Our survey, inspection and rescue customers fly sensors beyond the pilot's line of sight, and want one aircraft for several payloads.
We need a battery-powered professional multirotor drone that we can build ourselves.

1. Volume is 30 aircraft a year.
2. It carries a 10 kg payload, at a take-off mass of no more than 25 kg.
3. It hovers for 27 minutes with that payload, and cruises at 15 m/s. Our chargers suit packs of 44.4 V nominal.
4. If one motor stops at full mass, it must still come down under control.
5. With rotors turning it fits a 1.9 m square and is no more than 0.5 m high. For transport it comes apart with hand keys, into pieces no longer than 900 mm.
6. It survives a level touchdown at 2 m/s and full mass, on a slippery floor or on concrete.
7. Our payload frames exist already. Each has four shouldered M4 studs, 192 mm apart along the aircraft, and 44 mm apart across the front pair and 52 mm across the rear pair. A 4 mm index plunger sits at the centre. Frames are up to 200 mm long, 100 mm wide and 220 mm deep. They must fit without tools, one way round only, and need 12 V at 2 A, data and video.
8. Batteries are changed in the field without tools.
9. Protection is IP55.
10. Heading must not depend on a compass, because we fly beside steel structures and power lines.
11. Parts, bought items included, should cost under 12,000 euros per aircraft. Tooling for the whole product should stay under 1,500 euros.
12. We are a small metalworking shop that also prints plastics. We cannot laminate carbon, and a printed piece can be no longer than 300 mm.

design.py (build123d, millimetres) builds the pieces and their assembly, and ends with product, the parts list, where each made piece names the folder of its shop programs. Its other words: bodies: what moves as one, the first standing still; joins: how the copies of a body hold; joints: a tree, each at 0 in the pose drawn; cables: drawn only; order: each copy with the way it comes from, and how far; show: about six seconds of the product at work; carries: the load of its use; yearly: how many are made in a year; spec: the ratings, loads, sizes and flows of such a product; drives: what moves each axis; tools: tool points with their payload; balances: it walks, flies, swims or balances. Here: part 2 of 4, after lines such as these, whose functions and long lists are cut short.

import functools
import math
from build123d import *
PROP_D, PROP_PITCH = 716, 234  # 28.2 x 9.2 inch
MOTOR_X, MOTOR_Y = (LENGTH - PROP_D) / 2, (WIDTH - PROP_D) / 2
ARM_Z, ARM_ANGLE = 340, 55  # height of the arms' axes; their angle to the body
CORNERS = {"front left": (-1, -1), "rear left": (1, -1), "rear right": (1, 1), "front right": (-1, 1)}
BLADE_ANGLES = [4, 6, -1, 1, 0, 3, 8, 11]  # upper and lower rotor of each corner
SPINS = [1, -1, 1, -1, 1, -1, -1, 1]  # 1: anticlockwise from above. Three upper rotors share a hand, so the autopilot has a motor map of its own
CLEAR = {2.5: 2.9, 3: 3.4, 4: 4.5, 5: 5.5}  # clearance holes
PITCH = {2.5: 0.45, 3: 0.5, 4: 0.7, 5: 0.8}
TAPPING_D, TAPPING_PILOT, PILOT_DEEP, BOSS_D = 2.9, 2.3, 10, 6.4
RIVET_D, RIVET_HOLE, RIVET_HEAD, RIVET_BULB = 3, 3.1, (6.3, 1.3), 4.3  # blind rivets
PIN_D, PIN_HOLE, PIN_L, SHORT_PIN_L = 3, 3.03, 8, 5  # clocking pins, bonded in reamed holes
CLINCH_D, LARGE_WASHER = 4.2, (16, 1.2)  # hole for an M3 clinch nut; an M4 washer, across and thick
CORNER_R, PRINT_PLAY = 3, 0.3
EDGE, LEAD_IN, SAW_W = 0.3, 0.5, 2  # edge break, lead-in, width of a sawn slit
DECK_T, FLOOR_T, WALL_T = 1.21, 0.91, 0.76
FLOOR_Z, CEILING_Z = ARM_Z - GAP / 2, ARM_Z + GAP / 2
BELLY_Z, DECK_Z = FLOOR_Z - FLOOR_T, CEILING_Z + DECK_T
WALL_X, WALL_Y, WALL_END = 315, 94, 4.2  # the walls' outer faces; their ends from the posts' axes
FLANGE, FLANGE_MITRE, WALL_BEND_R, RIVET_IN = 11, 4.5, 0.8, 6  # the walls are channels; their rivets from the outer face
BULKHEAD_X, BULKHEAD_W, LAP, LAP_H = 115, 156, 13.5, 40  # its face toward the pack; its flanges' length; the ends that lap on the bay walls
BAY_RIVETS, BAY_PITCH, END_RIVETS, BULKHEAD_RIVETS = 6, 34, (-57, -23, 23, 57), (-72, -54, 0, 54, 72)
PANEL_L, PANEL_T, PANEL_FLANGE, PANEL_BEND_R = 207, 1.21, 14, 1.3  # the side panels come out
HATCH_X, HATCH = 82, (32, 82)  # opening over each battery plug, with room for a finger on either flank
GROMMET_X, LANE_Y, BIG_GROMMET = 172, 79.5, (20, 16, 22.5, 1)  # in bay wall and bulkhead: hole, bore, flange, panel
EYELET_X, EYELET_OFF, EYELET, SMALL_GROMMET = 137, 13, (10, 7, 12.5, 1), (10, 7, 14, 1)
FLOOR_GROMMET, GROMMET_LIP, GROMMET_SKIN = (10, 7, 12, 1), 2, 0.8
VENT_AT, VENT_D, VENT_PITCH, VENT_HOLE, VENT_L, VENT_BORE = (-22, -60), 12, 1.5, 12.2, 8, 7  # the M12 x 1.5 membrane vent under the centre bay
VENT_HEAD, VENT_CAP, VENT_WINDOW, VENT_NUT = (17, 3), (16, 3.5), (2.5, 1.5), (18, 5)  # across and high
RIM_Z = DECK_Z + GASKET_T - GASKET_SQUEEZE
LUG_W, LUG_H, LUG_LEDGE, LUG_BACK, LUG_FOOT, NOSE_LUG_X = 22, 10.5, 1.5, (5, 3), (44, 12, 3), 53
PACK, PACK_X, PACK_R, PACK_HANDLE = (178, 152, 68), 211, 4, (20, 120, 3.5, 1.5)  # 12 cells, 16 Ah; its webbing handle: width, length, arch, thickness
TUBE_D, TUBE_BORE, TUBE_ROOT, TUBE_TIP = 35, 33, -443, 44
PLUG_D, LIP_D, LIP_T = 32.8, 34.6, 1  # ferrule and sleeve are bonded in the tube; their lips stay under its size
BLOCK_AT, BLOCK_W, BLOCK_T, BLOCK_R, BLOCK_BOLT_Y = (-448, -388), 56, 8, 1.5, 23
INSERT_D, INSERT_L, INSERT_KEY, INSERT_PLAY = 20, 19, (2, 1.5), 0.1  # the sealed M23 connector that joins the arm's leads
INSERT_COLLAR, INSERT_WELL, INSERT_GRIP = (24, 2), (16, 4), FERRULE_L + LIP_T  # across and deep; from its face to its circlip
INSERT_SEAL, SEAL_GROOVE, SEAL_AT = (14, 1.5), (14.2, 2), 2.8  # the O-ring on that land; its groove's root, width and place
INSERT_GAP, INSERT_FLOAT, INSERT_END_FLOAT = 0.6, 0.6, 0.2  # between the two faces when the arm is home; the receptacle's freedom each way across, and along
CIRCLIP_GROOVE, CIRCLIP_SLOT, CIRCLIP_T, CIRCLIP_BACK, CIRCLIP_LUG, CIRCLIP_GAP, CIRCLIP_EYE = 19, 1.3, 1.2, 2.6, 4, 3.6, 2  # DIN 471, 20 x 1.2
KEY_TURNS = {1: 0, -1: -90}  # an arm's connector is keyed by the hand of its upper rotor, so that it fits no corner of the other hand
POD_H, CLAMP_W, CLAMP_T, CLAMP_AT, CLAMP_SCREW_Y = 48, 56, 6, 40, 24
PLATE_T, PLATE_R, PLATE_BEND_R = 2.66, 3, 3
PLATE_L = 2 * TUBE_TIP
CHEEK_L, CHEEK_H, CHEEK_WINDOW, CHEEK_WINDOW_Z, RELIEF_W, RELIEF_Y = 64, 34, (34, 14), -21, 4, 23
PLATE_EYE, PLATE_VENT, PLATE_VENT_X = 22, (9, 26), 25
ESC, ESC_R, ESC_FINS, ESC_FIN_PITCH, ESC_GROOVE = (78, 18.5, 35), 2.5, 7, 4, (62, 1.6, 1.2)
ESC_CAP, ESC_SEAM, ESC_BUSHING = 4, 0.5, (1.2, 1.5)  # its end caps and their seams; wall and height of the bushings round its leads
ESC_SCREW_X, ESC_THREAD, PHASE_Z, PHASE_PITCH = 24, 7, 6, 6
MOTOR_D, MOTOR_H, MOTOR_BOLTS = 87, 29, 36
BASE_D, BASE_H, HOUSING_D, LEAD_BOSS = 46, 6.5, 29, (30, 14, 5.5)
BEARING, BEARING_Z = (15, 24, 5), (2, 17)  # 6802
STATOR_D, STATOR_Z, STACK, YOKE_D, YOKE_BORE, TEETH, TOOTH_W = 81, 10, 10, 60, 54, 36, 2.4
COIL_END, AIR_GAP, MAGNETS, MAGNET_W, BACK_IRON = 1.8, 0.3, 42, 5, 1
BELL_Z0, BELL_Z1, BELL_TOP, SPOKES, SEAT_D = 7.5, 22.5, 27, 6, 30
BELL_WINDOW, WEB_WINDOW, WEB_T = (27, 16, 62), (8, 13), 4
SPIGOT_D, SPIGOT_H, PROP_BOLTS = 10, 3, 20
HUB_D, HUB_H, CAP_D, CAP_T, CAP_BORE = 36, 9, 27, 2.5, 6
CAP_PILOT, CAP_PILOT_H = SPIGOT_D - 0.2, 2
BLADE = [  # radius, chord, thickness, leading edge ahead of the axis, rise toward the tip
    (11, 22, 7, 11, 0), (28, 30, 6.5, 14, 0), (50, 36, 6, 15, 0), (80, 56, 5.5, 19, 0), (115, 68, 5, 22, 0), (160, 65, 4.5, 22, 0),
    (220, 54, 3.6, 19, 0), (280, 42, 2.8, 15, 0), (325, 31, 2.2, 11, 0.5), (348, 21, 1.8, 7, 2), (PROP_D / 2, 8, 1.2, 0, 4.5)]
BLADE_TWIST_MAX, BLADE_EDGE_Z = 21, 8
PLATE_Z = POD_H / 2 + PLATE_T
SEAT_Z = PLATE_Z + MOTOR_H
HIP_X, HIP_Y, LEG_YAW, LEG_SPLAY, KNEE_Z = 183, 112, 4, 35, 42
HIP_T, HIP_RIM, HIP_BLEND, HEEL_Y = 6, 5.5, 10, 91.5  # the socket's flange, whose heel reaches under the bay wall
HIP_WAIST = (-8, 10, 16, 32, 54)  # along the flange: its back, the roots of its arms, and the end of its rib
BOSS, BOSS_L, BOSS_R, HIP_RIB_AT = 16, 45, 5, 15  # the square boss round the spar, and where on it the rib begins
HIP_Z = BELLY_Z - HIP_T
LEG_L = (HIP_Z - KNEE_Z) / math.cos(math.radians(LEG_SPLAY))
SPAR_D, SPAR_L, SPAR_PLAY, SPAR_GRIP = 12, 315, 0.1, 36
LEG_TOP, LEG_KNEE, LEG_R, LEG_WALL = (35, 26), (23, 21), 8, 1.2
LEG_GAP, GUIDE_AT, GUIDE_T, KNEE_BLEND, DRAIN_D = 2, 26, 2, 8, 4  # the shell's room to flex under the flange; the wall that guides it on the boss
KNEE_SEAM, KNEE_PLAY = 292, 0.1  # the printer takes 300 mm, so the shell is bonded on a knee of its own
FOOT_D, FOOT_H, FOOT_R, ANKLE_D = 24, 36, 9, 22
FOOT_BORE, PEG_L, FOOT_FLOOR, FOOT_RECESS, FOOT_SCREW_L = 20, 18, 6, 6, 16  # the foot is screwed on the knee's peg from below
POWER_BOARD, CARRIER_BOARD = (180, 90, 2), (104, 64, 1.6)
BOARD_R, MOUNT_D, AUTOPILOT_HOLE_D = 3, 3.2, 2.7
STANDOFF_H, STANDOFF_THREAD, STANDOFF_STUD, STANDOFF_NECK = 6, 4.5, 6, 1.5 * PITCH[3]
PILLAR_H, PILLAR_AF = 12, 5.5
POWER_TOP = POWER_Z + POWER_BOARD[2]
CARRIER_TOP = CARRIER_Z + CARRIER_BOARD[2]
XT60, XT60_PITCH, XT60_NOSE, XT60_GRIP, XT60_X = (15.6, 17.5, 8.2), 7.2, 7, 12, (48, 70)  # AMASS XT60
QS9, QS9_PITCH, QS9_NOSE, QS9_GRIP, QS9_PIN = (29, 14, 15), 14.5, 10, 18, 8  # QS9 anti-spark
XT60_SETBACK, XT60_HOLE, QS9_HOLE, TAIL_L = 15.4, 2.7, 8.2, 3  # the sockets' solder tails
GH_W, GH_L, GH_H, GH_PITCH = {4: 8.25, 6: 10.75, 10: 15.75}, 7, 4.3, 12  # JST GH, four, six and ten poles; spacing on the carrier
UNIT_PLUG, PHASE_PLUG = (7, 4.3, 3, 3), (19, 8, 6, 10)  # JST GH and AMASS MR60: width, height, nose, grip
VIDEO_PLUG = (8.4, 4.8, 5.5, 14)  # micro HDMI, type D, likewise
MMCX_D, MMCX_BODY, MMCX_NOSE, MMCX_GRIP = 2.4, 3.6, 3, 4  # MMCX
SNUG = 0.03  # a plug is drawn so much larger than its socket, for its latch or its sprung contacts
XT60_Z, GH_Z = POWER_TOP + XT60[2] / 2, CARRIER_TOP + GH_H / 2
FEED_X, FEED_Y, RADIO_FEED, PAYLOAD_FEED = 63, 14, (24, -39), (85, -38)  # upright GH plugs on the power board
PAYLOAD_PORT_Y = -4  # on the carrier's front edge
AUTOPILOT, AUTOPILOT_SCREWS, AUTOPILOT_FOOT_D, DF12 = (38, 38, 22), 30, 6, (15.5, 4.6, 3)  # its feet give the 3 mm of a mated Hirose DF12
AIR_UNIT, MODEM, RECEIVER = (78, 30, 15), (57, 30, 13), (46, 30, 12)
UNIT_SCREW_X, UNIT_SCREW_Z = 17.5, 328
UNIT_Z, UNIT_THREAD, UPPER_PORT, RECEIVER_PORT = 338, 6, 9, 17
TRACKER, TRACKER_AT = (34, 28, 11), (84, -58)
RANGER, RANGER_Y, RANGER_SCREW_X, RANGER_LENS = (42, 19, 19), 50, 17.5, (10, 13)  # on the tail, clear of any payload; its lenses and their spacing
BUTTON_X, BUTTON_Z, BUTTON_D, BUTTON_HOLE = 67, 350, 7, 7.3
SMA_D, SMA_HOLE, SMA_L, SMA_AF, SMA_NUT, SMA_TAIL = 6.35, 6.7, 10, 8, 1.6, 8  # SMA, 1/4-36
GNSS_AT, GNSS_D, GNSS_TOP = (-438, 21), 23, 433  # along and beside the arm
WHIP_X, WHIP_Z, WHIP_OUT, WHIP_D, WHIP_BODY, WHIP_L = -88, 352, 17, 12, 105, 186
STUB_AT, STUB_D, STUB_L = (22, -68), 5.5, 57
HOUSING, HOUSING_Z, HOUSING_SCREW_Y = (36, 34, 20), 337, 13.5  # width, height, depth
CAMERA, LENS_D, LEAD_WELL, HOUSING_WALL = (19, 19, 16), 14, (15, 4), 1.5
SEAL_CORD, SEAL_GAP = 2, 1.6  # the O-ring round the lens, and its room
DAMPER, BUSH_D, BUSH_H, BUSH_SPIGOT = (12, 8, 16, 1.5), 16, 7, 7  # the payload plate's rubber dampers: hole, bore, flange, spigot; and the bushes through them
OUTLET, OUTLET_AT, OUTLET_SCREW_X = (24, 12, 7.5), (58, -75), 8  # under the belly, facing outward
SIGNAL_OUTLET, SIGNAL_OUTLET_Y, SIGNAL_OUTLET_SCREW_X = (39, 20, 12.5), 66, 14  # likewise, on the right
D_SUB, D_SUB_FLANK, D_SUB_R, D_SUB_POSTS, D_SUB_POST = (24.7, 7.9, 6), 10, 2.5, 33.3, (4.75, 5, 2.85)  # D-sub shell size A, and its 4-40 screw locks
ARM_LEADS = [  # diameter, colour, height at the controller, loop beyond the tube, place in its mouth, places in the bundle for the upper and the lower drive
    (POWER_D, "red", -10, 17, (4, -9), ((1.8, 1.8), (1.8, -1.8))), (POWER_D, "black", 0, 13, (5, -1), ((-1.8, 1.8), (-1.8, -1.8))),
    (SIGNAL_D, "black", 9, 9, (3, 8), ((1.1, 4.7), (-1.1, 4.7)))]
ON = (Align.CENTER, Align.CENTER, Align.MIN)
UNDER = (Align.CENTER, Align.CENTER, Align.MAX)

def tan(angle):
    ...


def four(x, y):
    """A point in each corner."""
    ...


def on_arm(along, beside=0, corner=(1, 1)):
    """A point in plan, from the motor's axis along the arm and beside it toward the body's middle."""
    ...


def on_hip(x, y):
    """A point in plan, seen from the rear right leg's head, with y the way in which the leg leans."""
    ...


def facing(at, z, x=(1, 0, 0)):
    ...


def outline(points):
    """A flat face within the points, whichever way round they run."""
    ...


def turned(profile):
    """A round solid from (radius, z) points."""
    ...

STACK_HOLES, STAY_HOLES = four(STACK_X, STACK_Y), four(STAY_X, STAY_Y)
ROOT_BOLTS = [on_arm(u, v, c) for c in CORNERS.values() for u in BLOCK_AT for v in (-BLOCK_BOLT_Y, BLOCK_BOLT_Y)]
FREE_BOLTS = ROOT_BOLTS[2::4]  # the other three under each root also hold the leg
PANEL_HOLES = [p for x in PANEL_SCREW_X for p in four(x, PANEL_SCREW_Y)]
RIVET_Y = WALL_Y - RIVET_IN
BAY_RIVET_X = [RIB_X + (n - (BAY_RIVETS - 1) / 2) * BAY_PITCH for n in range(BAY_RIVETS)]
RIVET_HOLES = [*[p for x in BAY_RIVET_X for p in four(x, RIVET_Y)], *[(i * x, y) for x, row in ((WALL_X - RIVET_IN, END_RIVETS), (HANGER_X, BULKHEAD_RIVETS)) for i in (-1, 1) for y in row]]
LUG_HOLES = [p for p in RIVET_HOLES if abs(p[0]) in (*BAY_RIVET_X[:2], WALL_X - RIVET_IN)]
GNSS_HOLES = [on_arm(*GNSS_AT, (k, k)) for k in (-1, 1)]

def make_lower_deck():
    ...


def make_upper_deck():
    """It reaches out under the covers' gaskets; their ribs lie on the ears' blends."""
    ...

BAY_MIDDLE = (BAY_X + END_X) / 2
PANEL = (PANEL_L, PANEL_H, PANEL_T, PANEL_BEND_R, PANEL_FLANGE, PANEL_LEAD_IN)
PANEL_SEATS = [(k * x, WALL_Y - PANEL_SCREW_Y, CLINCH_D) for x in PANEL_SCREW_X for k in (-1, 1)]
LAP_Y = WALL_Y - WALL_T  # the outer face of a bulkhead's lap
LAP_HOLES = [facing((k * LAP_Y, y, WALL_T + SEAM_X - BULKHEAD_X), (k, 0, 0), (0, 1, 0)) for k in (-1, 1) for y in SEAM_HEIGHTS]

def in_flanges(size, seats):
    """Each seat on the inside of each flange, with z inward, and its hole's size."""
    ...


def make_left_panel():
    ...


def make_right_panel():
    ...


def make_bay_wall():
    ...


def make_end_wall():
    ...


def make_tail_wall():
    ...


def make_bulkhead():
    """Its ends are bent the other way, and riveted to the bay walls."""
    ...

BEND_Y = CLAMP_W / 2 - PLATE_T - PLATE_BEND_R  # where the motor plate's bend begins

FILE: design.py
def motor_plate_top():
    """The flat part of the motor plate."""
    with BuildSketch() as top:
        RectangleRounded(PLATE_L, CLAMP_W, PLATE_R)
        with Locations((0, BEND_Y)):
            Rectangle(CHEEK_L, CLAMP_W, align=(Align.CENTER, Align.MIN), mode=Mode.SUBTRACT)
        for k in (-1, 1):
            x = k * (CHEEK_L + RELIEF_W) / 2
            SlotCenterPoint((x, CLAMP_W / 2), (x, RELIEF_Y), RELIEF_W, mode=Mode.SUBTRACT)
        Circle(PLATE_EYE / 2, mode=Mode.SUBTRACT)
        with PolarLocations(MOTOR_BOLTS / 2, 4, 45):
            Circle(CLEAR[4] / 2, mode=Mode.SUBTRACT)
        with Locations(*four(CLAMP_AT, CLAMP_SCREW_Y)):
            Circle(CLEAR[3] / 2, mode=Mode.SUBTRACT)
        with Locations((-PLATE_VENT_X, 0), (PLATE_VENT_X, 0)):
            SlotOverall(PLATE_VENT[1], PLATE_VENT[0], rotation=90, mode=Mode.SUBTRACT)
    return top.sketch


def motor_plate_cheek():
    """The flange that carries the speed controller; y is the height from the plate's underside."""
    with BuildSketch() as cheek:
        with Locations((0, -PLATE_BEND_R)):
            Rectangle(CHEEK_L, CHEEK_H - PLATE_BEND_R, align=(Align.CENTER, Align.MAX))
        fillet(cheek.vertices().group_by(Axis.Y)[0], PLATE_R)
        with Locations((0, CHEEK_WINDOW_Z)):
            RectangleRounded(*CHEEK_WINDOW, PLATE_R, mode=Mode.SUBTRACT)
        with Locations(*[(k * ESC_SCREW_X, -POD_H / 2) for k in (-1, 1)]):
            Circle(CLEAR[3] / 2, mode=Mode.SUBTRACT)
    return cheek.sketch


def make_motor_plate():
    top, cheek = motor_plate_top(), motor_plate_cheek()
    with BuildPart() as plate:
        extrude(top, amount=PLATE_T)
        with BuildSketch(Plane.YZ):
            with Locations((BEND_Y, -PLATE_BEND_R)):
                Circle(PLATE_BEND_R + PLATE_T)
                Circle(PLATE_BEND_R, mode=Mode.SUBTRACT)
                Rectangle(CLAMP_W, CLAMP_W, align=(Align.MIN, Align.MIN), mode=Mode.INTERSECT)
        extrude(amount=CHEEK_L / 2, both=True)
        with BuildSketch(Plane.XZ.offset(-CLAMP_W / 2)):
            add(cheek)
        extrude(amount=PLATE_T)
    return plate.part


PHASE_SOCKET = Location((-ESC[0] / 2, ESC[1] / 2, PHASE_Z), (0, -90, 0))


def make_speed_controller():
    """y = 0 is its back; the motor plugs into its inner end."""
    socket = plug_nose(*PHASE_PLUG)
    with BuildPart() as case:
        Box(*ESC, align=(Align.CENTER, Align.MIN, Align.CENTER))
        fillet(case.edges().filter_by(Axis.X).group_by(Axis.Y)[-1], ESC_R)
        chamfer(case.edges().filter_by(Axis.Z).group_by(Axis.Y)[-1], 0.6)
        with Locations(*[(0, ESC[1], (k - (ESC_FINS - 1) / 2) * ESC_FIN_PITCH) for k in range(ESC_FINS)]):
            Box(*ESC_GROOVE, mode=Mode.SUBTRACT)
        with BuildSketch(*[Plane.YZ.offset(k * (ESC[0] / 2 - ESC_CAP) - ESC_SEAM / 2) for k in (-1, 1)]):
            with Locations((ESC[1] / 2, 0)):
                Rectangle(*ESC[1:])
                RectangleRounded(ESC[1] - 2 * ESC_SEAM, ESC[2] - 2 * ESC_SEAM, ESC_R - ESC_SEAM, mode=Mode.SUBTRACT)
        extrude(amount=ESC_SEAM, mode=Mode.SUBTRACT)
        for d, _, z, *_ in ARM_LEADS:
            with Locations(Location((ESC[0] / 2, ESC[1] / 2, z), (0, 90, 0))):
                Cylinder(d / 2 + ESC_BUSHING[0], ESC_BUSHING[1], align=ON)
        with Locations(*[Location((k * ESC_SCREW_X, 0, 0), (90, 0, 0)) for k in (-1, 1)]):
            Cylinder(1.5, ESC_THREAD, align=UNDER, mode=Mode.SUBTRACT)
        with Locations(PHASE_SOCKET):
            add(socket, mode=Mode.SUBTRACT)
    return case.part


def make_motor_base():
    """z = 0 is the motor's mounting face; the phase leads enter at -x."""
    with BuildPart() as base:
        Cylinder(BASE_D / 2, BASE_H, align=ON)
        Box(*LEAD_BOSS, align=(Align.MAX, Align.CENTER, Align.MIN))
        Cylinder(HOUSING_D / 2, BEARING_Z[1] + BEARING[2], align=ON)
        with BuildSketch(Plane.XY.offset(STATOR_Z + (STACK - WEB_T) / 2)):  # the web that carries the stator
            Circle(YOKE_BORE / 2)
            with PolarLocations((YOKE_BORE + HOUSING_D) / 4, SPOKES):
                Rectangle(*WEB_WINDOW, mode=Mode.SUBTRACT)
        extrude(amount=WEB_T)
        Cylinder(BEARING[1] / 2 - 1.2, MOTOR_H, align=ON, mode=Mode.SUBTRACT)
        Cylinder(BEARING[1] / 2, BEARING_Z[0] + BEARING[2], align=ON, mode=Mode.SUBTRACT)
        with Locations((0, 0, BEARING_Z[1])):
            Cylinder(BEARING[1] / 2, BEARING[2], align=ON, mode=Mode.SUBTRACT)
        with PolarLocations(MOTOR_BOLTS / 2, 4, 45):
            Cylinder(2, BASE_H, align=ON, mode=Mode.SUBTRACT)
    return base.part


def make_motor_stator():
    with BuildPart() as stator:
        with BuildSketch(Plane.XY.offset(STATOR_Z)):
            Circle(YOKE_D / 2)
            with PolarLocations(STATOR_D / 2 - 0.1, TEETH):
                Rectangle((STATOR_D - YOKE_BORE) / 2 - 1, TOOTH_W, align=(Align.MAX, Align.CENTER))
                Rectangle(0.9, 2.2 * TOOTH_W, align=(Align.MAX, Align.CENTER))
            Circle(YOKE_BORE / 2, mode=Mode.SUBTRACT)
        extrude(amount=STACK)
    return stator.part


def make_motor_winding():
    inner, outer = YOKE_D / 2 + 0.2, STATOR_D / 2 - 1.3
    with BuildPart() as winding:
        with BuildSketch(Plane.XY.offset(STATOR_Z - COIL_END)):
            Circle(inner + 2)
            with PolarLocations(outer, TEETH):
                Rectangle(outer - inner, 2.1 * TOOTH_W, align=(Align.MAX, Align.CENTER))
            Circle(inner, mode=Mode.SUBTRACT)
        extrude(amount=STACK + 2 * COIL_END)
        with Locations((0, 0, STATOR_Z)), PolarLocations((inner + outer) / 2, TEETH):
            Box(outer - inner + 2, TOOTH_W, STACK, align=ON, mode=Mode.SUBTRACT)
    return winding.part


def make_motor_bearing():
    bore, outside, wide = BEARING[0] / 2 + 0.02, BEARING[1] / 2, BEARING[2]
    seal = [(bore + 1.4, 0), (bore + 1.4, 0.4), (outside - 1.4, 0.4), (outside - 1.4, 0)]
    return turned([(bore, 0), *seal, (outside, 0), (outside, wide), *[(r, wide - z) for r, z in reversed(seal)], (bore, wide)])


def make_motor_magnets():
    """The steel ring and the magnets that line it."""
    with BuildPart() as ring:
        with BuildSketch(Plane.XY.offset(BELL_Z0)):
            Circle(MOTOR_D / 2)
            Circle(MOTOR_D / 2 - BACK_IRON, mode=Mode.SUBTRACT)
        extrude(amount=BELL_Z1 - BELL_Z0)
        with Locations((0, 0, STATOR_Z)), PolarLocations(STATOR_D / 2 + AIR_GAP, MAGNETS):
            Box((MOTOR_D - STATOR_D - BACK_IRON) / 2 - AIR_GAP, MAGNET_W, STACK, align=(Align.MIN, Align.CENTER, Align.MIN))
    return ring.part


def make_motor_bell():
    """The spoked cap, its hollow shaft, and the ring that holds the shaft in the bearings."""
    shaft, low, high = BEARING[0] / 2, BEARING_Z[0] - 0.03, BEARING_Z[1] + BEARING[2] + 0.03
    body = turned([(0, MOTOR_H + SPIGOT_H), (0, MOTOR_H - 2), (shaft - 2, MOTOR_H - 2), (shaft - 2, low - 1.2), (shaft + 1.3, low - 1.2), (shaft + 1.3, low), (shaft, low), (shaft, high),
                   (shaft + 1.3, high), (shaft + 1.3, BELL_Z1), (SEAT_D / 2, BELL_Z1), (SEAT_D / 2 + 2, BELL_TOP - 2), (MOTOR_D / 2 - 7, BELL_TOP - 2), (MOTOR_D / 2 - 3, BELL_Z1), (MOTOR_D / 2, BELL_Z1),
                   (MOTOR_D / 2, BELL_Z1 + 1), (MOTOR_D / 2 - 6, BELL_TOP), (SEAT_D / 2, BELL_TOP), (SEAT_D / 2, MOTOR_H), (SPIGOT_D / 2 - 0.03, MOTOR_H), (SPIGOT_D / 2 - 0.03, MOTOR_H + SPIGOT_H)])
    with BuildPart() as bell:
        add(body)
        with BuildSketch(Plane.XY.offset(BELL_Z1)):
            with PolarLocations((SEAT_D + MOTOR_D) / 4 - 2, SPOKES):
                Trapezoid(*BELL_WINDOW, rotation=90)
        extrude(amount=MOTOR_H, mode=Mode.SUBTRACT)
        with Locations((0, 0, MOTOR_H)), PolarLocations(PROP_BOLTS / 2, 4, 45):
            Cylinder(1.5, 6, align=UNDER, mode=Mode.SUBTRACT)
    return bell.part


def blade_section(radius, chord, thick, ahead, rise):
    """A cambered aerofoil across the blade, set to the propeller's pitch; it flattens into the hub."""
    blend = min(max((radius - BLADE[0][0]) / (BLADE[3][0] - BLADE[0][0]), 0), 1)
    twist = min(math.degrees(math.atan(PROP_PITCH / (2 * math.pi * radius))), BLADE_TWIST_MAX * blend)
    edge = Vector(radius, ahead, HUB_H / 2 + (BLADE_EDGE_Z - HUB_H / 2) * blend + rise)
    shape = [(0.04, 0.55), (0.15, 0.9), (0.35, 1), (0.6, 0.8), (0.85, 0.42)]
    sides = []
    for side in (1, -1):
        flat = [(0, 0), *[(s * chord, side * t * thick / 2 + 0.12 * blend * chord * s * (1 - s)) for s, t in shape], (chord, 0)]
        sides.append(Edge.make_spline([edge + Vector(0, -s, h).rotate(Axis.X, twist) for s, h in flat], parameters=list(range(len(flat)))))
    return Wire(sides)


@functools.cache
def make_anticlockwise_propeller():
    blade = Solid.make_loft([blade_section(*row) for row in BLADE])
    with BuildPart() as propeller:
        Cylinder(HUB_D / 2, HUB_H, align=ON)
        with PolarLocations(0, 2):
            add(blade)
        Cylinder(SPIGOT_D / 2, HUB_H, align=ON, mode=Mode.SUBTRACT)
        with PolarLocations(PROP_BOLTS / 2, 4, 45):
            Cylinder(1.6, HUB_H, align=ON, mode=Mode.SUBTRACT)
    return propeller.part


def make_clockwise_propeller():
    other = make_anticlockwise_propeller()
    with BuildPart() as propeller:
        add(other)
        mirror(about=Plane.XZ, mode=Mode.REPLACE)
    return propeller.part


def make_propeller_cap():
    """Spreads the screws' load over the hub; z = 0 bears on it."""
    bore, pilot, rim = CAP_BORE / 2, CAP_PILOT / 2, CAP_D / 2
    body = turned([(bore, -CAP_PILOT_H), (pilot - EDGE, -CAP_PILOT_H), (pilot, EDGE - CAP_PILOT_H), (pilot, 0), (rim, 0), (rim, CAP_T - LEAD_IN), (rim - LEAD_IN, CAP_T), (bore, CAP_T)])
    with BuildPart() as cap:
        add(body)
        with PolarLocations(PROP_BOLTS / 2, 4, 45):
            Cylinder(CLEAR[3] / 2, CAP_T, align=ON, mode=Mode.SUBTRACT)
    return cap.part


# ================================================================ legs
HIP_BOLTS = [p for p in ROOT_BOLTS if p not in FREE_BOLTS]
HIP_HOLES = [on_hip(x, y) for x, y in HIP_BOLTS if x > 0 and y > 0]
LEAN = Rot(LEG_SPLAY, 0, 0)  # turns -z into the leg's direction
ANKLE = Pos(0, 0, -LEG_L) * LEAN.inverse() * Pos(0, 0, FOOT_H - KNEE_Z)  # the foot's top, from the head of the spar, which runs down -z
KNEE_TOP = SPAR_L - SPAR_GRIP


def on_leg(along, out):
    """A point in the plane of the leg's lean, so far down its axis and so far outward of it."""
    return tuple(Vector(out, -along).rotate(Axis.Z, LEG_SPLAY))[:2]


def hip_plan():
    """The flange reaches three root screws, and with its heel it bears on the bay wall."""
    (inner, side, outer), (back, fork, waist, neck, end), flank = HIP_HOLES, HIP_WAIST, HIP_RIM - BOSS / 2
    heel = on_hip(on_arm(BLOCK_AT[0], -BLOCK_BOLT_Y)[0], HEEL_Y + HIP_RIM)
    with BuildSketch() as plan:
        add(outline([heel, inner, (1 - flank, waist), outer, (flank, end), (flank, neck), side, (flank, fork), (flank, back)]))
        offset(amount=HIP_RIM + HIP_BLEND)
        offset(amount=-HIP_BLEND)
    return plan.sketch


KEEL = [(HIP_WAIST[0] - HIP_RIM, 0), on_leg(-BOSS / 2 * tan(LEG_SPLAY), -BOSS / 2), on_leg(BOSS_L, -BOSS / 2), on_leg(BOSS_L, BOSS / 2), on_leg(HIP_RIB_AT, BOSS / 2), (HIP_WAIST[-1], 0)]


def hip_keel():
    """The boss from the side, with the rib that runs from it toward the outer screw."""
    with BuildSketch() as keel:
        add(outline([(KEEL[0][0], HIP_T), *KEEL, (KEEL[-1][0], HIP_T)]))
        fillet([keel.vertices().sort_by_distance((*root, 0))[0] for root in (KEEL[1], KEEL[-2])], BOSS_R)
    return keel.sketch


def make_leg_socket():
    """For the front left and the rear right leg, whose spar is bonded in. z = 0 is the flange's underside."""
    plan, keel = hip_plan(), hip_keel()
    with BuildPart() as socket:
        with BuildSketch(Plane.YZ):
            add(keel)
        extrude(amount=BOSS / 2, both=True)
        extrude(plan, amount=-BOSS_L, mode=Mode.INTERSECT)
        extrude(plan, amount=HIP_T)
        with Locations(*HIP_HOLES):
            Cylinder(CLEAR[4] / 2, HIP_T, align=ON, mode=Mode.SUBTRACT)
        with Locations(LEAN):
            Cylinder((SPAR_D + SPAR_PLAY) / 2, BOSS_L, align=UNDER, mode=Mode.SUBTRACT)
    return socket.part


def make_mirrored_leg_socket():
    other = make_leg_socket()
    with BuildPart() as socket:
        add(other)
        mirror(about=Plane.YZ, mode=Mode.REPLACE)
    return socket.part


def make_leg_spar():
    """The landing spring; it runs down -z."""
    with BuildPart() as spar:
        Cylinder(SPAR_D / 2, SPAR_L, align=UNDER)
        chamfer(spar.edges().filter_by(GeomType.CIRCLE), LEAD_IN)
    return spar.part


def leg_size(along, inset=0):
    """Width, depth and corner of the leg's section, so far down from its head."""
    return *(a + (b - a) * along / LEG_L - 2 * inset for a, b in zip(LEG_TOP, LEG_KNEE)), LEG_R - inset


def make_leg():
    """The shell. Its top only slides on the socket's boss, which keeps the foot upright and leaves the bending to the spar."""
    top = -LEG_TOP[1] / 2
    with BuildPart() as leg:
        for ends, inset, mode in (((top, KNEE_SEAM), 0, Mode.ADD), ((top, GUIDE_AT), LEG_WALL, Mode.SUBTRACT), ((GUIDE_AT + GUIDE_T, KNEE_SEAM), LEG_WALL, Mode.SUBTRACT)):
            for along in ends:
                with BuildSketch(Plane.XY.offset(-along)):
                    RectangleRounded(*leg_size(along, inset))
            loft(mode=mode)
        split(bisect_by=Plane(LEAN.inverse()).offset(-LEG_GAP), keep=Keep.BOTTOM)
        Box(BOSS + 2 * PRINT_PLAY, BOSS + 2 * PRINT_PLAY, BOSS_L, align=UNDER, mode=Mode.SUBTRACT)
        Box(BOSS + 2 * PRINT_PLAY, LEG_TOP[1], GUIDE_AT - LEG_GAP, align=(Align.CENTER, Align.MIN, Align.MAX), mode=Mode.SUBTRACT)  # room for the rib
        with Locations(Location((0, 0, DRAIN_D / 2 - KNEE_TOP), (0, 90, 0))):  # the drain lies in a flank, on the neutral axis
            Cylinder(DRAIN_D / 2, LEG_TOP[0], align=ON, mode=Mode.SUBTRACT)
    return leg.part


def make_knee():
    """Solid, and bonded on the spar's end; it has a spigot for the shell and a peg for the foot."""
    with BuildPart() as knee:
        for along in (KNEE_SEAM, LEG_L - KNEE_BLEND):
            with BuildSketch(Plane.XY.offset(-along)):
                RectangleRounded(*leg_size(along))
        with BuildSketch(Plane(ANKLE)):
            RectangleRounded(ANKLE_D, ANKLE_D, ANKLE_D / 2 - 0.5)
        loft(ruled=True)
        with BuildSketch(Plane.XY.offset(-KNEE_SEAM)):
            RectangleRounded(*leg_size(KNEE_SEAM, LEG_WALL + KNEE_PLAY))
        extrude(amount=KNEE_SEAM - KNEE_TOP)
        with Locations(ANKLE):
            Cylinder((FOOT_BORE - PRINT_PLAY) / 2, PEG_L, align=UNDER)
        chamfer(knee.faces().sort_by(Axis.Z)[0].edges(), LEAD_IN)
        with Locations(ANKLE * Pos(0, 0, -PEG_L)):
            Cylinder(TAPPING_PILOT / 2, FOOT_SCREW_L - FOOT_FLOOR + 2, align=ON, mode=Mode.SUBTRACT)
        Cylinder((SPAR_D + PRINT_PLAY) / 2, SPAR_L, align=UNDER, mode=Mode.SUBTRACT)
        chamfer(knee.edges().group_by(Axis.Z)[-1], LEAD_IN)
    return knee.part


def make_foot():
    """A glide: the leg is a spring only while its foot slides outward, which needs a friction under 0.54. Polyethylene stays well below that on concrete."""
    with BuildPart() as foot:
        Cylinder(FOOT_D / 2, FOOT_H, align=ON)
        fillet(foot.edges().sort_by(Axis.Z)[0], FOOT_R)
        with Locations((0, 0, FOOT_H)):
            Cylinder(FOOT_BORE / 2, PEG_L, align=UNDER, mode=Mode.SUBTRACT)
        Cylinder(CLEAR[3] / 2, FOOT_H, align=ON, mode=Mode.SUBTRACT)
        Cylinder(FOOT_RECESS / 2, FOOT_H - PEG_L - FOOT_FLOOR, align=ON, mode=Mode.SUBTRACT)
        chamfer(foot.edges().group_by(Axis.Z)[-1], EDGE)
    return foot.part


# ================================================================ boards and bought electrics
def board(size, cuts):
    with BuildPart() as laminate:
        with BuildSketch():
            RectangleRounded(*size[:2], BOARD_R)
            for places, d in cuts:
                with Locations(*places):
                    Circle(d / 2, mode=Mode.SUBTRACT)
        extrude(amount=size[2])
    return laminate.part


AUTOPILOT_HOLES = four(AUTOPILOT_SCREWS / 2, AUTOPILOT_SCREWS / 2)


def make_power_board():
    tails = [p for x in XT60_X for k in (-1, 1) for p in four(x + k * XT60_PITCH / 2, POWER_BOARD[1] / 2 - XT60_SETBACK)]
    return board(POWER_BOARD, [(STACK_HOLES + STAY_HOLES, MOUNT_D), (tails, XT60_HOLE), (four(HATCH_X, QS9_PITCH / 2), QS9_HOLE)])


def make_carrier_board():
    return board(CARRIER_BOARD, [(STACK_HOLES, MOUNT_D), (AUTOPILOT_HOLES, AUTOPILOT_HOLE_D)])


def keyed(wide, high):
    """A power plug's section: two cut corners let it in one way only."""
    with BuildSketch() as section:
        Rectangle(wide, high)
        chamfer(section.vertices().group_by(Axis.X)[0], high / 4)
    return section.sketch


def power_socket(wide, high, long, nose, pitch, pin, tail, hole):
    """Its mouth is at z = 0 and faces +z; its solder tails leave at the tail's place."""
    mouth = keyed(wide - 2, high - 2)
    with BuildPart() as socket:
        Box(wide, high, long, align=UNDER)
        extrude(mouth, amount=-nose, mode=Mode.SUBTRACT)
        with Locations((-pitch / 2, 0, -1), (pitch / 2, 0, -1)):
            Cylinder(pin / 2, nose, align=UNDER)
        with Locations(*[Pos(k * pitch / 2, 0) * tail for k in (-1, 1)]):
            Cylinder(hole / 2 - 0.15, TAIL_L, align=UNDER)
    return socket.part


def power_plug(wide, high, grip, nose, pitch, pin):
    tip = keyed(wide - 2 + SNUG, high - 2 + SNUG)
    with BuildPart() as plug:
        Box(wide, high, grip, align=ON)
        chamfer(plug.edges().filter_by(Axis.Z), 1)
        extrude(tip, amount=-nose)
        with Locations((-pitch / 2, 0), (pitch / 2, 0)):
            Cylinder(pin / 2, nose, align=UNDER, mode=Mode.SUBTRACT)
    return plug.part


def make_controller_socket():
    return power_socket(XT60[0], XT60[2], XT60[1], XT60_NOSE, XT60_PITCH, 3.5, Location((0, -XT60[2] / 2, -XT60_SETBACK), (-90, 0, 0)), XT60_HOLE)


def make_controller_plug():
    return power_plug(XT60[0], XT60[2], XT60_GRIP, XT60_NOSE, XT60_PITCH, 3.5)


def make_battery_socket():
    return power_socket(*QS9, QS9_NOSE, QS9_PITCH, QS9_PIN, Pos(0, 0, -QS9[2]), QS9_HOLE)


def make_battery_plug():
    return power_plug(*QS9[:2], QS9_GRIP, QS9_NOSE, QS9_PITCH, QS9_PIN)


def side_plug(poles):  # header and latched plug as one piece
    """The lead leaves at +y."""
    with BuildPart() as plug:
        Box(GH_W[poles], GH_L - 2, GH_H, align=(Align.CENTER, Align.MAX, Align.MIN))
        with Locations((0, 0, 0.4)):
            Box(GH_W[poles] - 2, 2, GH_H - 0.8, align=(Align.CENTER, Align.MIN, Align.MIN))
        with Locations((0, 0, GH_H - 0.4)):
            Box(2.5, 3.6, 1.2, align=ON)
    return plug.part


def make_signal_plug():
    return side_plug(4)


def make_supply_plug():
    return side_plug(6)


def make_payload_plug():
    return side_plug(10)


def make_feed_plug():  # upright header and latched plug as one piece
    with BuildPart() as plug:
        Box(GH_W[6], GH_H, GH_L - 2, align=ON)
        Box(GH_W[6] - 2, GH_H - 0.8, GH_L, align=ON)
    return plug.part


def plug_nose(wide, high, nose, grip):
    """What a lead's plug fills of its socket, whose mouth is at z = 0."""
    tip = keyed(wide - 2, high - 2)
    with BuildPart() as part:
        extrude(tip, amount=-nose)
    return part.part


def lead_plug(wide, high, nose, grip):
    tip = plug_nose(wide + SNUG, high + SNUG, nose, grip)
    with BuildPart() as plug:
        Box(wide, high, grip, align=ON)
        chamfer(plug.edges().filter_by(Axis.Z), high / 8)
        add(tip)
    return plug.part


def make_unit_plug():
    return lead_plug(*UNIT_PLUG)


def make_phase_plug():
    return lead_plug(*PHASE_PLUG)


def make_video_plug():
    return lead_plug(*VIDEO_PLUG)


def make_coax_plug():
    return turned([(0, -MMCX_NOSE), (MMCX_D / 2, -MMCX_NOSE), (MMCX_D / 2, 0), (MMCX_BODY / 2, 0), (MMCX_BODY / 2, MMCX_GRIP - 1), (MMCX_D / 2, MMCX_GRIP), (0, MMCX_GRIP)])


def case(size, screws, sockets=(), jacks=()):
    """A cased unit that lies on z = 0, with tapped holes there, sockets for its leads and jacks for its antennas."""
    nose = plug_nose(*UNIT_PLUG)
    with BuildPart() as unit:
        Box(*size, align=ON)
        fillet(unit.edges().filter_by(Axis.Z), 2)
        chamfer(unit.edges().group_by(Axis.Z)[-1], 0.8)
        for place in screws:
            with Locations(place):
                Cylinder(1.5, UNIT_THREAD, align=ON, mode=Mode.SUBTRACT)
        for place in sockets:
            with Locations(place):
                add(nose, mode=Mode.SUBTRACT)
        for place in jacks:
            with Locations(place):
                Cylinder((MMCX_D - SNUG) / 2, MMCX_NOSE, align=UNDER, mode=Mode.SUBTRACT)
    return unit.part


UNIT_TAPS = [(k * UNIT_SCREW_X, UNIT_SCREW_Z - UNIT_Z) for k in (-1, 1)]
RANGER_TAPS = [(k * RANGER_SCREW_X, 0) for k in (-1, 1)]
OUTLET_TAPS = [(k * OUTLET_SCREW_X, 0) for k in (-1, 1)]
SIGNAL_OUTLET_TAPS = [(k * SIGNAL_OUTLET_SCREW_X, 0) for k in (-1, 1)]
# Each unit's sockets and antenna jacks, with z out of the mouth
SOCKETS = {"Air unit": [Pos(0, UPPER_PORT, AIR_UNIT[2]), Pos(GH_PITCH / 2, GH_Z - UNIT_Z, AIR_UNIT[2])],
           "Modem": [Pos(-GH_PITCH / 2, GH_Z - UNIT_Z, MODEM[2])], "GNSS receiver": [Pos(RECEIVER_PORT, 0, RECEIVER[2])],
           "Tracker": [Location((0, TRACKER[1] / 2, TRACKER[2] / 2), (-90, 0, 0))]}

UNIT_JACKS = {"Air unit": [Pos(STUB_AT[0], -UPPER_PORT, AIR_UNIT[2])], "Modem": [Location((-MODEM[0] / 2, UPPER_PORT, MODEM[2] / 2), (0, -90, 0))],
              "GNSS receiver": [Pos(k * RECEIVER_PORT, UPPER_PORT, RECEIVER[2]) for k in (-1, 1)]}
VIDEO_SOCKETS = [Location((AIR_UNIT[0] / 2, y, AIR_UNIT[2] / 2), (0, 90, 0)) for y in (0, UPPER_PORT)]  # pilot camera, payload


def make_autopilot():
    """Stands on four feet, clear of the carrier's tracks, with the mated connector between them."""
    body = case((*AUTOPILOT[:2], AUTOPILOT[2] - DF12[2]), [])
    with BuildPart() as unit:
        with Locations((0, 0, DF12[2])):
            add(body)
        Box(*DF12, align=ON)
        with Locations(*AUTOPILOT_HOLES):
            Cylinder(AUTOPILOT_FOOT_D / 2, DF12[2], align=ON)
            Cylinder(2.5 / 2, UNIT_THREAD, align=ON, mode=Mode.SUBTRACT)
    return unit.part


def make_air_unit():
    body, nose = case(AIR_UNIT, UNIT_TAPS, SOCKETS["Air unit"], UNIT_JACKS["Air unit"]), plug_nose(*VIDEO_PLUG)
    with BuildPart() as unit:
        add(body)
        with Locations(*VIDEO_SOCKETS):
            add(nose, mode=Mode.SUBTRACT)
    return unit.part


def make_modem():
    return case(MODEM, UNIT_TAPS, SOCKETS["Modem"], UNIT_JACKS["Modem"])


def make_gnss_receiver():
    return case(RECEIVER, UNIT_TAPS, SOCKETS["GNSS receiver"], UNIT_JACKS["GNSS receiver"])


def make_tracker():
    return case(TRACKER, [], SOCKETS["Tracker"])


def make_rangefinder():
    """Its back, z = 0, lies on the tail wall, and the lead leaves from a well there; it looks along -y."""
    body, (lens, apart) = case(RANGER, RANGER_TAPS), RANGER_LENS
    with BuildPart() as ranger:
        add(body)
        Cylinder(LEAD_WELL[0] / 2, LEAD_WELL[1], align=ON, mode=Mode.SUBTRACT)
        with Locations(*[Location((k * apart / 2, -RANGER[1] / 2, RANGER[2] - lens / 2 - 2), (-90, 0, 0)) for k in (-1, 1)]):  # sending and receiving lens
            Cylinder(lens / 2, 1, align=ON, mode=Mode.SUBTRACT)
    return ranger.part


def make_payload_outlet():
    body = case(OUTLET, OUTLET_TAPS)
    with BuildPart() as outlet:
        add(body)
        with Locations((0, -OUTLET[1] / 2, OUTLET[2] / 2)):
            Box(10, 12, 5, mode=Mode.SUBTRACT)
    return outlet.part


def make_signal_outlet():  # its 26 poles are not drawn
    """Its back, z = 0, lies under the belly, and the leads leave from a well there; the socket faces +y."""
    body, (wide, high, long), (across, proud, bore) = case(SIGNAL_OUTLET, SIGNAL_OUTLET_TAPS), D_SUB, D_SUB_POST
    face = Plane((0, SIGNAL_OUTLET[1] / 2, SIGNAL_OUTLET[2] / 2), (1, 0, 0), (0, 1, 0))
    with BuildPart() as outlet:
        add(body)
        Cylinder(LEAD_WELL[0] / 2, LEAD_WELL[1], align=ON, mode=Mode.SUBTRACT)
        with BuildSketch(face) as shell:
            Trapezoid(wide + 2 * D_SUB_R * tan(D_SUB_FLANK), high, 90 - D_SUB_FLANK, rotation=180)
            fillet(shell.vertices(), D_SUB_R)
        extrude(amount=long)
        with BuildSketch(face), Locations((-D_SUB_POSTS / 2, 0), (D_SUB_POSTS / 2, 0)):
            RegularPolygon(across / 2, 6, major_radius=False, rotation=30)
            Circle(bore / 2, mode=Mode.SUBTRACT)
        extrude(amount=proud)
    return outlet.part


def make_battery():
    wide, long, arch, thick = PACK_HANDLE
    with BuildPart() as pack:
        Box(*PACK, align=ON)
        fillet(pack.edges().filter_by(Axis.Z), PACK_R)
        chamfer(pack.edges().group_by(Axis.Z)[-1] + pack.edges().group_by(Axis.Z)[0], 1.5)
        with BuildSketch(Plane.YZ):  # the handle, which lies slack
            with Locations((0, PACK[2])):
                Trapezoid(long, arch, 20, align=(Align.CENTER, Align.MIN))
                Trapezoid(long - wide, arch - thick, 20, align=(Align.CENTER, Align.MIN), mode=Mode.SUBTRACT)
        extrude(amount=wide / 2, both=True)
    return pack.part


def lens_unit(dome):
    """The O-ring in the housing presses its back, z = 0, against the end wall; the lead leaves from a well there."""
    with BuildPart() as unit:
        Box(*CAMERA, align=ON)
        with Locations((0, 0, CAMERA[2])):
            Cylinder(LENS_D / 2, HOUSING[2] - CAMERA[2] + dome, align=ON)
        fillet(unit.edges().group_by(Axis.Z)[-1], dome)
        Cylinder(LEAD_WELL[0] / 2, LEAD_WELL[1], align=ON, mode=Mode.SUBTRACT)
    return unit.part


def make_camera():
    return lens_unit(1)


def make_strobe():
    return lens_unit(5)


def hexagon(across, high, bore):
    with BuildPart() as nut:
        with BuildSketch():
            RegularPolygon(across / 2, 6, major_radius=False)
            Circle(bore / 2, mode=Mode.SUBTRACT)
        extrude(amount=high)
    return nut.part


def make_arming_button():
    """z = 0 is the panel's outer face."""
    return turned([(0, 2.5), (2.5, 2.5), (2.5, 1.2), (4, 1.2), (4.5, 0.7), (4.5, 0), (BUTTON_D / 2, 0), (BUTTON_D / 2, -7), (2.8, -7), (2.8, -12), (0, -12)])


def make_button_nut():
    return hexagon(9, 2, BUTTON_D)


def make_vent():
    """The sealed body breathes through it, by six windows under its cap. z = 0 lies on the belly."""
    cap_d, cap_h = VENT_CAP
    with BuildPart() as vent:  # its membrane and its O-ring are not drawn
        Cylinder(VENT_D / 2, VENT_L, align=UNDER)
        chamfer(vent.edges().sort_by(Axis.Z)[0], VENT_PITCH / 2)
        Cylinder(VENT_BORE / 2, VENT_L, align=UNDER, mode=Mode.SUBTRACT)
        add(hexagon(*VENT_HEAD, VENT_BORE))
        with Locations((0, 0, VENT_HEAD[1])):
            Cylinder(cap_d / 2, cap_h, align=ON)
            with PolarLocations(cap_d / 4, 6):
                Box(cap_d / 2, *VENT_WINDOW, align=ON, mode=Mode.SUBTRACT)
        fillet(vent.edges().sort_by(Axis.Z)[-1], cap_h / 4)
    return vent.part


def make_vent_nut():
    return hexagon(*VENT_NUT, VENT_D)


def make_antenna_jack():
    """z = 0 is the panel's inner face."""
    with BuildPart() as jack:
        with BuildSketch():
            RegularPolygon(SMA_AF / 2, 6, major_radius=False)
        extrude(amount=-2)
        Cylinder(SMA_D / 2, SMA_L, align=ON)
        Cylinder(2, SMA_TAIL, align=UNDER)
    return jack.part


def make_jack_nut():
    return hexagon(SMA_AF, SMA_NUT, SMA_D)


SMA_SEAT = 4  # an antenna's foot, from the panel's inner face
SMA_GRIP = SMA_L - SMA_SEAT
SMA_CAP = [(0, SMA_GRIP), (SMA_D / 2, SMA_GRIP), (SMA_D / 2, 0), (4.5, 0)]


def make_gnss_antenna():
    top = GNSS_TOP - CEILING_Z - SMA_SEAT
    return turned([*SMA_CAP, (4.5, 2.5), (GNSS_D / 2 - 1, 2.5), (GNSS_D / 2, 3.5), (GNSS_D / 2, top - 1.5), (GNSS_D / 2 - 1.5, top), (0, top)])


def make_stub_antenna():
    top = STUB_L - SMA_SEAT + FLOOR_T
    return turned([*SMA_CAP, (4.5, 8), (STUB_D / 2, 11), (STUB_D / 2, top - 1), (STUB_D / 2 - 1, top), (0, top)])


def make_whip_antenna():
    """Its elbow points along z, and the whip hangs along -y."""
    out = WHIP_OUT - SMA_SEAT + PANEL_T
    elbow = turned([*SMA_CAP, (4.5, out), (0, out)])
    whip = turned([(0, -5), (4, -5), (5, -4), (5, 28), (WHIP_D / 2, 32), (WHIP_D / 2, WHIP_BODY - 15), (3.5, WHIP_BODY + 20), (2.5, WHIP_L - 1), (1.5, WHIP_L), (0, WHIP_L)])
    with BuildPart() as antenna:
        add(elbow)
        with Locations(Location((0, 0, out), (90, 0, 0))):
            add(whip)
    return antenna.part


# ================================================================ standard parts
HEADS = {"ISO4762": {3: (5.5, 3, 2.5), 4: (7, 4, 3), 5: (8.5, 5, 4)}, "ISO7380": {2.5: (4.7, 1.4, 1.5), 3: (5.7, 1.65, 2), 4: (7.6, 2.2, 2.5)}}  # head, height, key


def make_screw(standard, d, length):
    head, high, key = HEADS[standard][d]
    crown = [(head / 2, 0.9 * high), (0.45 * head, high)] if standard == "ISO4762" else [(head / 2, 0.15 * high), (0.455 * head, 0.4 * high), (0.65 * key, high)]
    body = turned([(0, -length), (0.38 * d, -length), (d / 2, 0.12 * d - length), (d / 2, 0), (head / 2, 0), *crown, (0, high)])
    with BuildPart() as screw:
        add(body)
        with BuildSketch(Plane.XY.offset(high)):
            RegularPolygon(key / 2, 6, major_radius=False)
        extrude(amount=-0.55 * high, mode=Mode.SUBTRACT)
    return screw.part


def make_tapping_screw(length):
    body = turned([(0, -length), (0.3, -length), (TAPPING_D / 2, 2.3 - length), (TAPPING_D / 2, 0), (2.75, 0), (2.75, 1.4), (1.8, 2.4), (0, 2.4)])
    with BuildPart() as screw:
        add(body)
        with Locations((0, 0, 2.4)), PolarLocations(0, 2, angular_range=180):
            Box(2.8, 0.7, 1.3, align=UNDER, mode=Mode.SUBTRACT)
    return screw.part


def make_rivet(grip):  # body and mandrel as one, as set
    (head, crown), r = RIVET_HEAD, RIVET_D / 2
    return turned([(0, 0.3 * crown), (2 * r / 3, 0.3 * crown), (2 * r / 3, crown), (0.32 * head, 0.8 * crown), (head / 2, 0.35 * crown), (head / 2, 0), (r, 0), (r, -grip),
                   (RIVET_BULB / 2 - 0.3, -grip), (RIVET_BULB / 2, -grip - 0.8 * r), (r, -grip - 2 * r), (0.5 * r, -grip - 2.8 * r), (0, -grip - 2.8 * r)])


def make_pin(long):
    with BuildPart() as pin:
        Cylinder(PIN_D / 2, long, align=ON)
        chamfer(pin.edges().filter_by(GeomType.CIRCLE), EDGE)
    return pin.part


def make_clinch_nut():
    return turned([(1.5, -0.9), (CLINCH_D / 2, -0.9), (CLINCH_D / 2, 0), (3.15, 0), (3.15, 1.5), (1.5, 1.5)])


def make_lock_nut():
    body = hexagon(5.5, 2.4, 3)
    collar = turned([(1.5, 2.4), (2.6, 2.4), (2.2, 4), (1.5, 4)])
    with BuildPart() as nut:
        add([body, collar])
    return nut.part


def make_washer(across, thick):
    return turned([(2.15, 0), (across / 2, 0), (across / 2, thick), (2.15, thick)])


def o_ring(bore, cord):
    with BuildPart() as seal:
        Torus((bore + cord) / 2, cord / 2)
    return seal.part


def make_lens_seal():
    return o_ring(LENS_D, SEAL_CORD)


def make_connector_seal():
    return o_ring(*INSERT_SEAL)


def make_connector_circlip():
    """Its gap is at -y."""
    inner, across = CIRCLIP_GROOVE / 2, (CIRCLIP_GAP + CIRCLIP_LUG) / 2
    down = math.sqrt((inner + CIRCLIP_LUG - CIRCLIP_EYE) ** 2 - across**2)
    with BuildPart() as clip:
        with BuildSketch() as flat:
            with Locations((0, 0.2 * CIRCLIP_BACK)):
                Circle(inner + 0.8 * CIRCLIP_BACK)
            with Locations((-across, -0.6 * inner), (across, -0.6 * inner)):
                Rectangle(CIRCLIP_LUG, inner + CIRCLIP_LUG, align=(Align.CENTER, Align.MAX))
            Circle(inner + CIRCLIP_LUG, mode=Mode.INTERSECT)
            Circle(inner, mode=Mode.SUBTRACT)
            Rectangle(CIRCLIP_GAP, inner + 2 * CIRCLIP_LUG, align=(Align.CENTER, Align.MAX), mode=Mode.SUBTRACT)
            fillet(flat.vertices(), 0.15 * CIRCLIP_BACK)
            with Locations((-across, -down), (across, -down)):
                Circle(CIRCLIP_EYE / 2, mode=Mode.SUBTRACT)
        extrude(amount=CIRCLIP_T)
    return clip.part


def spacer(high, deep):
    """A hexagon with turned ends, tapped M3 so deep from its top."""
    with BuildPart() as part:
        Cylinder(0.59 * PILLAR_AF, high, align=ON)
        chamfer(part.edges().filter_by(GeomType.CIRCLE), 0.08 * PILLAR_AF)
        with BuildSketch():
            RegularPolygon(PILLAR_AF / 2, 6, major_radius=False, rotation=30)
        extrude(amount=high, mode=Mode.INTERSECT)
        with Locations((0, 0, high)):
            Cylinder(1.5, deep, align=UNDER, mode=Mode.SUBTRACT)
    return part.part


def make_pillar():
    return spacer(PILLAR_H, PILLAR_H)


def make_standoff():
    body = spacer(STANDOFF_H, STANDOFF_THREAD)
    with BuildPart() as standoff:
        add(body)
        Cylinder(1.5 - 0.65 * PITCH[3], STANDOFF_NECK, align=UNDER)
        with Locations((0, 0, -STANDOFF_NECK)):
            Cylinder(1.5, STANDOFF_STUD - STANDOFF_NECK, align=UNDER)
        chamfer(standoff.edges().group_by(Axis.Z)[0], 0.6 * PITCH[3])
    return standoff.part


def make_grommet(hole, bore, flange, panel_t, skin=0, leads=()):
    """z = 0 is the panel's outer face. A skin closes the bore there, and is pierced for each lead (place, diameter)."""
    with BuildPart() as grommet:
        with Locations((0, 0, GROMMET_LIP / 2), (0, 0, -panel_t - GROMMET_LIP / 2)):
            Cylinder(flange / 2, GROMMET_LIP)
        fillet(grommet.edges(), 0.4 * GROMMET_LIP)
        Cylinder(hole / 2, panel_t, align=UNDER)
        with Locations((0, 0, GROMMET_LIP - skin)):
            Cylinder(bore / 2, panel_t + 2 * GROMMET_LIP, align=UNDER, mode=Mode.SUBTRACT)
        rims = grommet.edges().filter_by(GeomType.CIRCLE).filter_by(lambda e: abs(e.radius - bore / 2) < 0.01).sort_by(Axis.Z)
        fillet(rims[:1] if skin else rims, 0.2 * GROMMET_LIP)
        for place, d in leads:
            with Locations(place):
                Cylinder(d / 2, GROMMET_LIP, align=ON, mode=Mode.SUBTRACT)
    return grommet.part


def make_payload_damper():
    """One of a pair that enter the plate's hole from either side. z = 0 is the plate's face."""
    hole, bore, flange, spigot = DAMPER
    with BuildPart() as damper:
        Cylinder(flange / 2, GROMMET_LIP, align=ON)
        fillet(damper.edges().filter_by(GeomType.CIRCLE), LEAD_IN)
        Cylinder(hole / 2, spigot, align=UNDER)
        Cylinder(bore / 2, 2 * GROMMET_LIP, mode=Mode.SUBTRACT)
    return damper.part


# ================================================================ where the copies stand
def heading(corner, angle):
    return math.degrees(math.atan2(corner[1] * math.sin(math.radians(angle)), corner[0] * math.cos(math.radians(angle))))


def along_arm(x):
    """z outward along the arm, y up."""
    return facing((x, 0, 0), (1, 0, 0), (0, 1, 0))


def face_to_face(inner, outer, thick):
    """Two blocks on an arm, with their pockets toward each other."""
    return along_arm(inner - thick / 2), along_arm(outer + thick / 2) * Rot(0, 180, 0)


def spots(places, z, flip=False):
    return [Location((x, y, z), (180 * flip, 0, 0)) for x, y in places]


def within(frames, *places):
    return [frame * place for frame in frames for place in places]


def ring(d):
    return [Rot(0, 0, 45 + 90 * k) * Pos(d / 2, 0, 0) for k in range(4)]


FLIP = Rot(180, 0, 0)
ENDS = [Rot(0, 0, 180), Rot(0, 0, 0)]  # nose, tail
ARMS = [Pos(i * MOTOR_X, j * MOTOR_Y, ARM_Z) * Rot(0, 0, heading((i, j), ARM_ANGLE)) for i, j in CORNERS.values()]
DRIVES = within(ARMS, Location(), FLIP)  # z toward the motor
MOTORS = within(DRIVES, Pos(0, 0, PLATE_Z))
ROTORS = [Pos(*four(MOTOR_X, MOTOR_Y)[k // 2], ARM_Z) * Rot(0, 0, angle) * Rot(180 * (k % 2), 0, 0) for k, angle in enumerate(BLADE_ANGLES)]
PROPELLERS = [rotor * (Pos(0, 0, SEAT_Z + HUB_H) * FLIP if k % 2 else Pos(0, 0, SEAT_Z)) for k, rotor in enumerate(ROTORS)]
HIPS = [Pos(i * HIP_X, j * HIP_Y, HIP_Z) * Rot(0, 0, heading((i, j), 90 - LEG_YAW) - 90) for i, j in CORNERS.values()]
LEGS = within(HIPS, LEAN)
SIDE_LUGS = within(ENDS, *[Location((BAY_RIVET_X[0] + BAY_PITCH / 2, j * RIVET_Y, DECK_Z), (0, 0, 180 * (j < 0))) for j in (-1, 1)])
END_LUGS = within(ENDS, *[Location((WALL_X - RIVET_IN, y + BAY_PITCH / 2, DECK_Z), (0, 0, -90)) for y in END_RIVETS[::2]])
NOSE_LUGS = within(ENDS, Location((NOSE_LUG_X, 0, DECK_Z), (0, 0, 90)))
LUGS, COVERS = SIDE_LUGS + END_LUGS + NOSE_LUGS, within(ENDS, Pos(0, 0, RIM_Z))
RAILS = [Location((x, y, FLOOR_Z), (0, 0, 180 * (y < 0))) for x, y in four(PACK_X, PACK[1] / 2)]
PANEL_Y = WALL_Y - PANEL_T  # the web's inner face
PANELS = [facing((0, j * PANEL_Y, ARM_Z), (0, j, 0), (-j, 0, 0)) for j in (-1, 1)]
PANEL_NUTS = [seat for seat, _ in in_flanges(PANEL, PANEL_SEATS)]
BAY_WALLS = [facing((i * BAY_MIDDLE, j * LAP_Y, ARM_Z), (0, j, 0), (i, 0, 0)) for i, j in CORNERS.values()]
END_WALLS, BULKHEADS = (within(ENDS, facing((x - WALL_T, 0, ARM_Z), (1, 0, 0), (0, 1, 0))) for x in (WALL_X, BULKHEAD_X))
LIP_OUT = (BIG_GROMMET[3] - WALL_T) / 2  # a grommet's groove is a little wider than the wall
GROMMETS = [facing((i * GROMMET_X, j * (WALL_Y + LIP_OUT), ARM_Z), (0, j, 0), (-j, 0, 0)) for i, j in CORNERS.values()]
EYELETS = within(BAY_WALLS, Pos(EYELET_X - BAY_MIDDLE, -EYELET_OFF, WALL_T + LIP_OUT))
HOUSINGS = within(END_WALLS, Pos(0, HOUSING_Z - ARM_Z, WALL_T))
RANGEFINDER = HOUSINGS[1] * Pos(RANGER_Y, 0)
WALL_UNITS = [facing((0, -PANEL_Y, UNIT_Z), (0, 1, 0), (-1, 0, 0)), facing((0, PANEL_Y, UNIT_Z), (0, -1, 0)), facing((WALL_T - BULKHEAD_X, 0, UNIT_Z), (1, 0, 0), (0, 1, 0))]
UNIT_SCREWS = [unit * spot for unit, t in zip(WALL_UNITS, (PANEL_T, PANEL_T, WALL_T)) for spot in spots(UNIT_TAPS, -t, True)] + within([RANGEFINDER], *spots(RANGER_TAPS, -WALL_T, True))
UNITS = dict(zip(SOCKETS, [*WALL_UNITS, Pos(*TRACKER_AT, DECK_Z)]))
VIDEO_PLUGS = within([UNITS["Air unit"]], *VIDEO_SOCKETS)
UNIT_PLUGS, COAX_PLUGS = ([UNITS[name] * place for name, places in mouths.items() for place in places] for mouths in (SOCKETS, UNIT_JACKS))
CONTROLLERS = within(DRIVES, Pos(0, CLAMP_W / 2, 0))
JACKS = [*spots(GNSS_HOLES, CEILING_Z), *spots([STUB_AT], FLOOR_Z, True), facing((WHIP_X, -PANEL_Y, WHIP_Z), (0, -1, 0))]
JACK_NUTS = [jack * Pos(0, 0, t) for jack, t in zip(JACKS, (DECK_T, DECK_T, FLOOR_T, PANEL_T))]
ANTENNAS = within(JACKS, Pos(0, 0, SMA_SEAT))
BUTTON = facing((BUTTON_X, -WALL_Y, BUTTON_Z), (0, -1, 0))
XT60S = [facing((i * x, j * POWER_BOARD[1] / 2, XT60_Z), (0, j, 0), (-j, 0, 0)) for i, j in CORNERS.values() for x in XT60_X]
QS9S = within(ENDS, Location((HATCH_X, 0, POWER_TOP + QS9[2]), (0, 0, 90)))
FEEDS = {"supply A": (-FEED_X, FEED_Y), "supply B": (FEED_X, -FEED_Y), "radio": RADIO_FEED, "payload": PAYLOAD_FEED}
FEED_TURNS = {"supply A": 270, "supply B": 90, "radio": 0, "payload": 90}
# The carrier's ports along its long edges: place in pitches from the middle, and side.
PORTS = {**{f"{name} {level}": (i * n, j) for name, (i, j) in CORNERS.items() for level, n in (("upper", 3.5), ("lower", 2.5))},
         "camera": (-1.5, -1), "air unit": (-0.5, -1), "tracker": (0.5, -1), "button": (1.5, -1), "receiver": (-1.5, 1), "modem": (-0.5, 1), "rangefinder": (0.5, 1), "strobe": (1.5, 1)}
SIGNAL_PLUGS = [Location((n * GH_PITCH, j * CARRIER_BOARD[1] / 2, CARRIER_TOP), (0, 0, 180 * (j < 0))) for n, j in PORTS.values()]
SUPPLY_PLUGS = within(ENDS, Location((CARRIER_BOARD[0] / 2, -FEED_Y, CARRIER_TOP), (0, 0, -90)))
PAYLOAD_PLUG = Location((-CARRIER_BOARD[0] / 2, PAYLOAD_PORT_Y, CARRIER_TOP), (0, 0, 90))
SIGNAL_SEAT = Location((0, SIGNAL_OUTLET_Y, BELLY_Z), (0, 180, 0))
PLATE_SCREWS = spots(four(CLAMP_AT, CLAMP_SCREW_Y), PLATE_Z) + spots(four(CLAMP_AT, CLAMP_SCREW_Y), -PLATE_Z, True)
DECK_HOLES = [p for p in RIVET_HOLES if p not in LUG_HOLES]
PLUG_AT = TUBE_ROOT - LIP_T
RECEPTACLE_AT = PLUG_AT - INSERT_GAP
ARM_PLUGS, RECEPTACLES = ([arm * along_arm(at) * Rot(0, 0, KEY_TURNS[spin]) for arm, spin in zip(ARMS, SPINS[::2])] for at in (PLUG_AT, RECEPTACLE_AT))
CIRCLIPS = within(ARM_PLUGS, Pos(0, 0, INSERT_GRIP)) + within(RECEPTACLES, FLIP * Pos(0, 0, INSERT_GRIP))
POTTINGS = [place for at in (PLUG_AT + INSERT_L - INSERT_WELL[1], RECEPTACLE_AT - INSERT_L) for place in within(ARMS, along_arm(at))]


def placed(piece, places):
    return [place * piece for place in places]


if __name__ == "__main__":
    tapping_screw = make_tapping_screw(9.5)
    assembly = Compound(children=[
        Pos(0, 0, BELLY_Z) * make_lower_deck(),  # Lower deck-1
        Pos(0, 0, CEILING_Z) * make_upper_deck(),  # Upper deck-1
        PANELS[0] * make_left_panel(),  # Left panel-1
        PANELS[1] * make_right_panel(),  # Right panel-1
        *placed(make_clinch_nut(), within(PANELS, *PANEL_NUTS)),  # Panel nut
        *placed(make_screw("ISO7380", 3, 5), spots(PANEL_HOLES, BELLY_Z, True) + spots(PANEL_HOLES, DECK_Z)),  # Panel screw
        *placed(make_bay_wall(), BAY_WALLS),  # Bay wall
        END_WALLS[0] * make_end_wall(),  # End wall-1
        END_WALLS[1] * make_tail_wall(),  # Tail wall-1
        *placed(make_bulkhead(), BULKHEADS),  # Bulkhead
        *placed(make_rivet(FLOOR_T + WALL_T), spots(RIVET_HOLES, BELLY_Z, True)),  # Floor rivet
        *placed(make_rivet(DECK_T + WALL_T), spots(DECK_HOLES, DECK_Z)),  # Deck rivet
        *placed(make_rivet(2 * WALL_T), within(within(BULKHEADS, *LAP_HOLES), Pos(0, 0, WALL_T))),  # Wall rivet
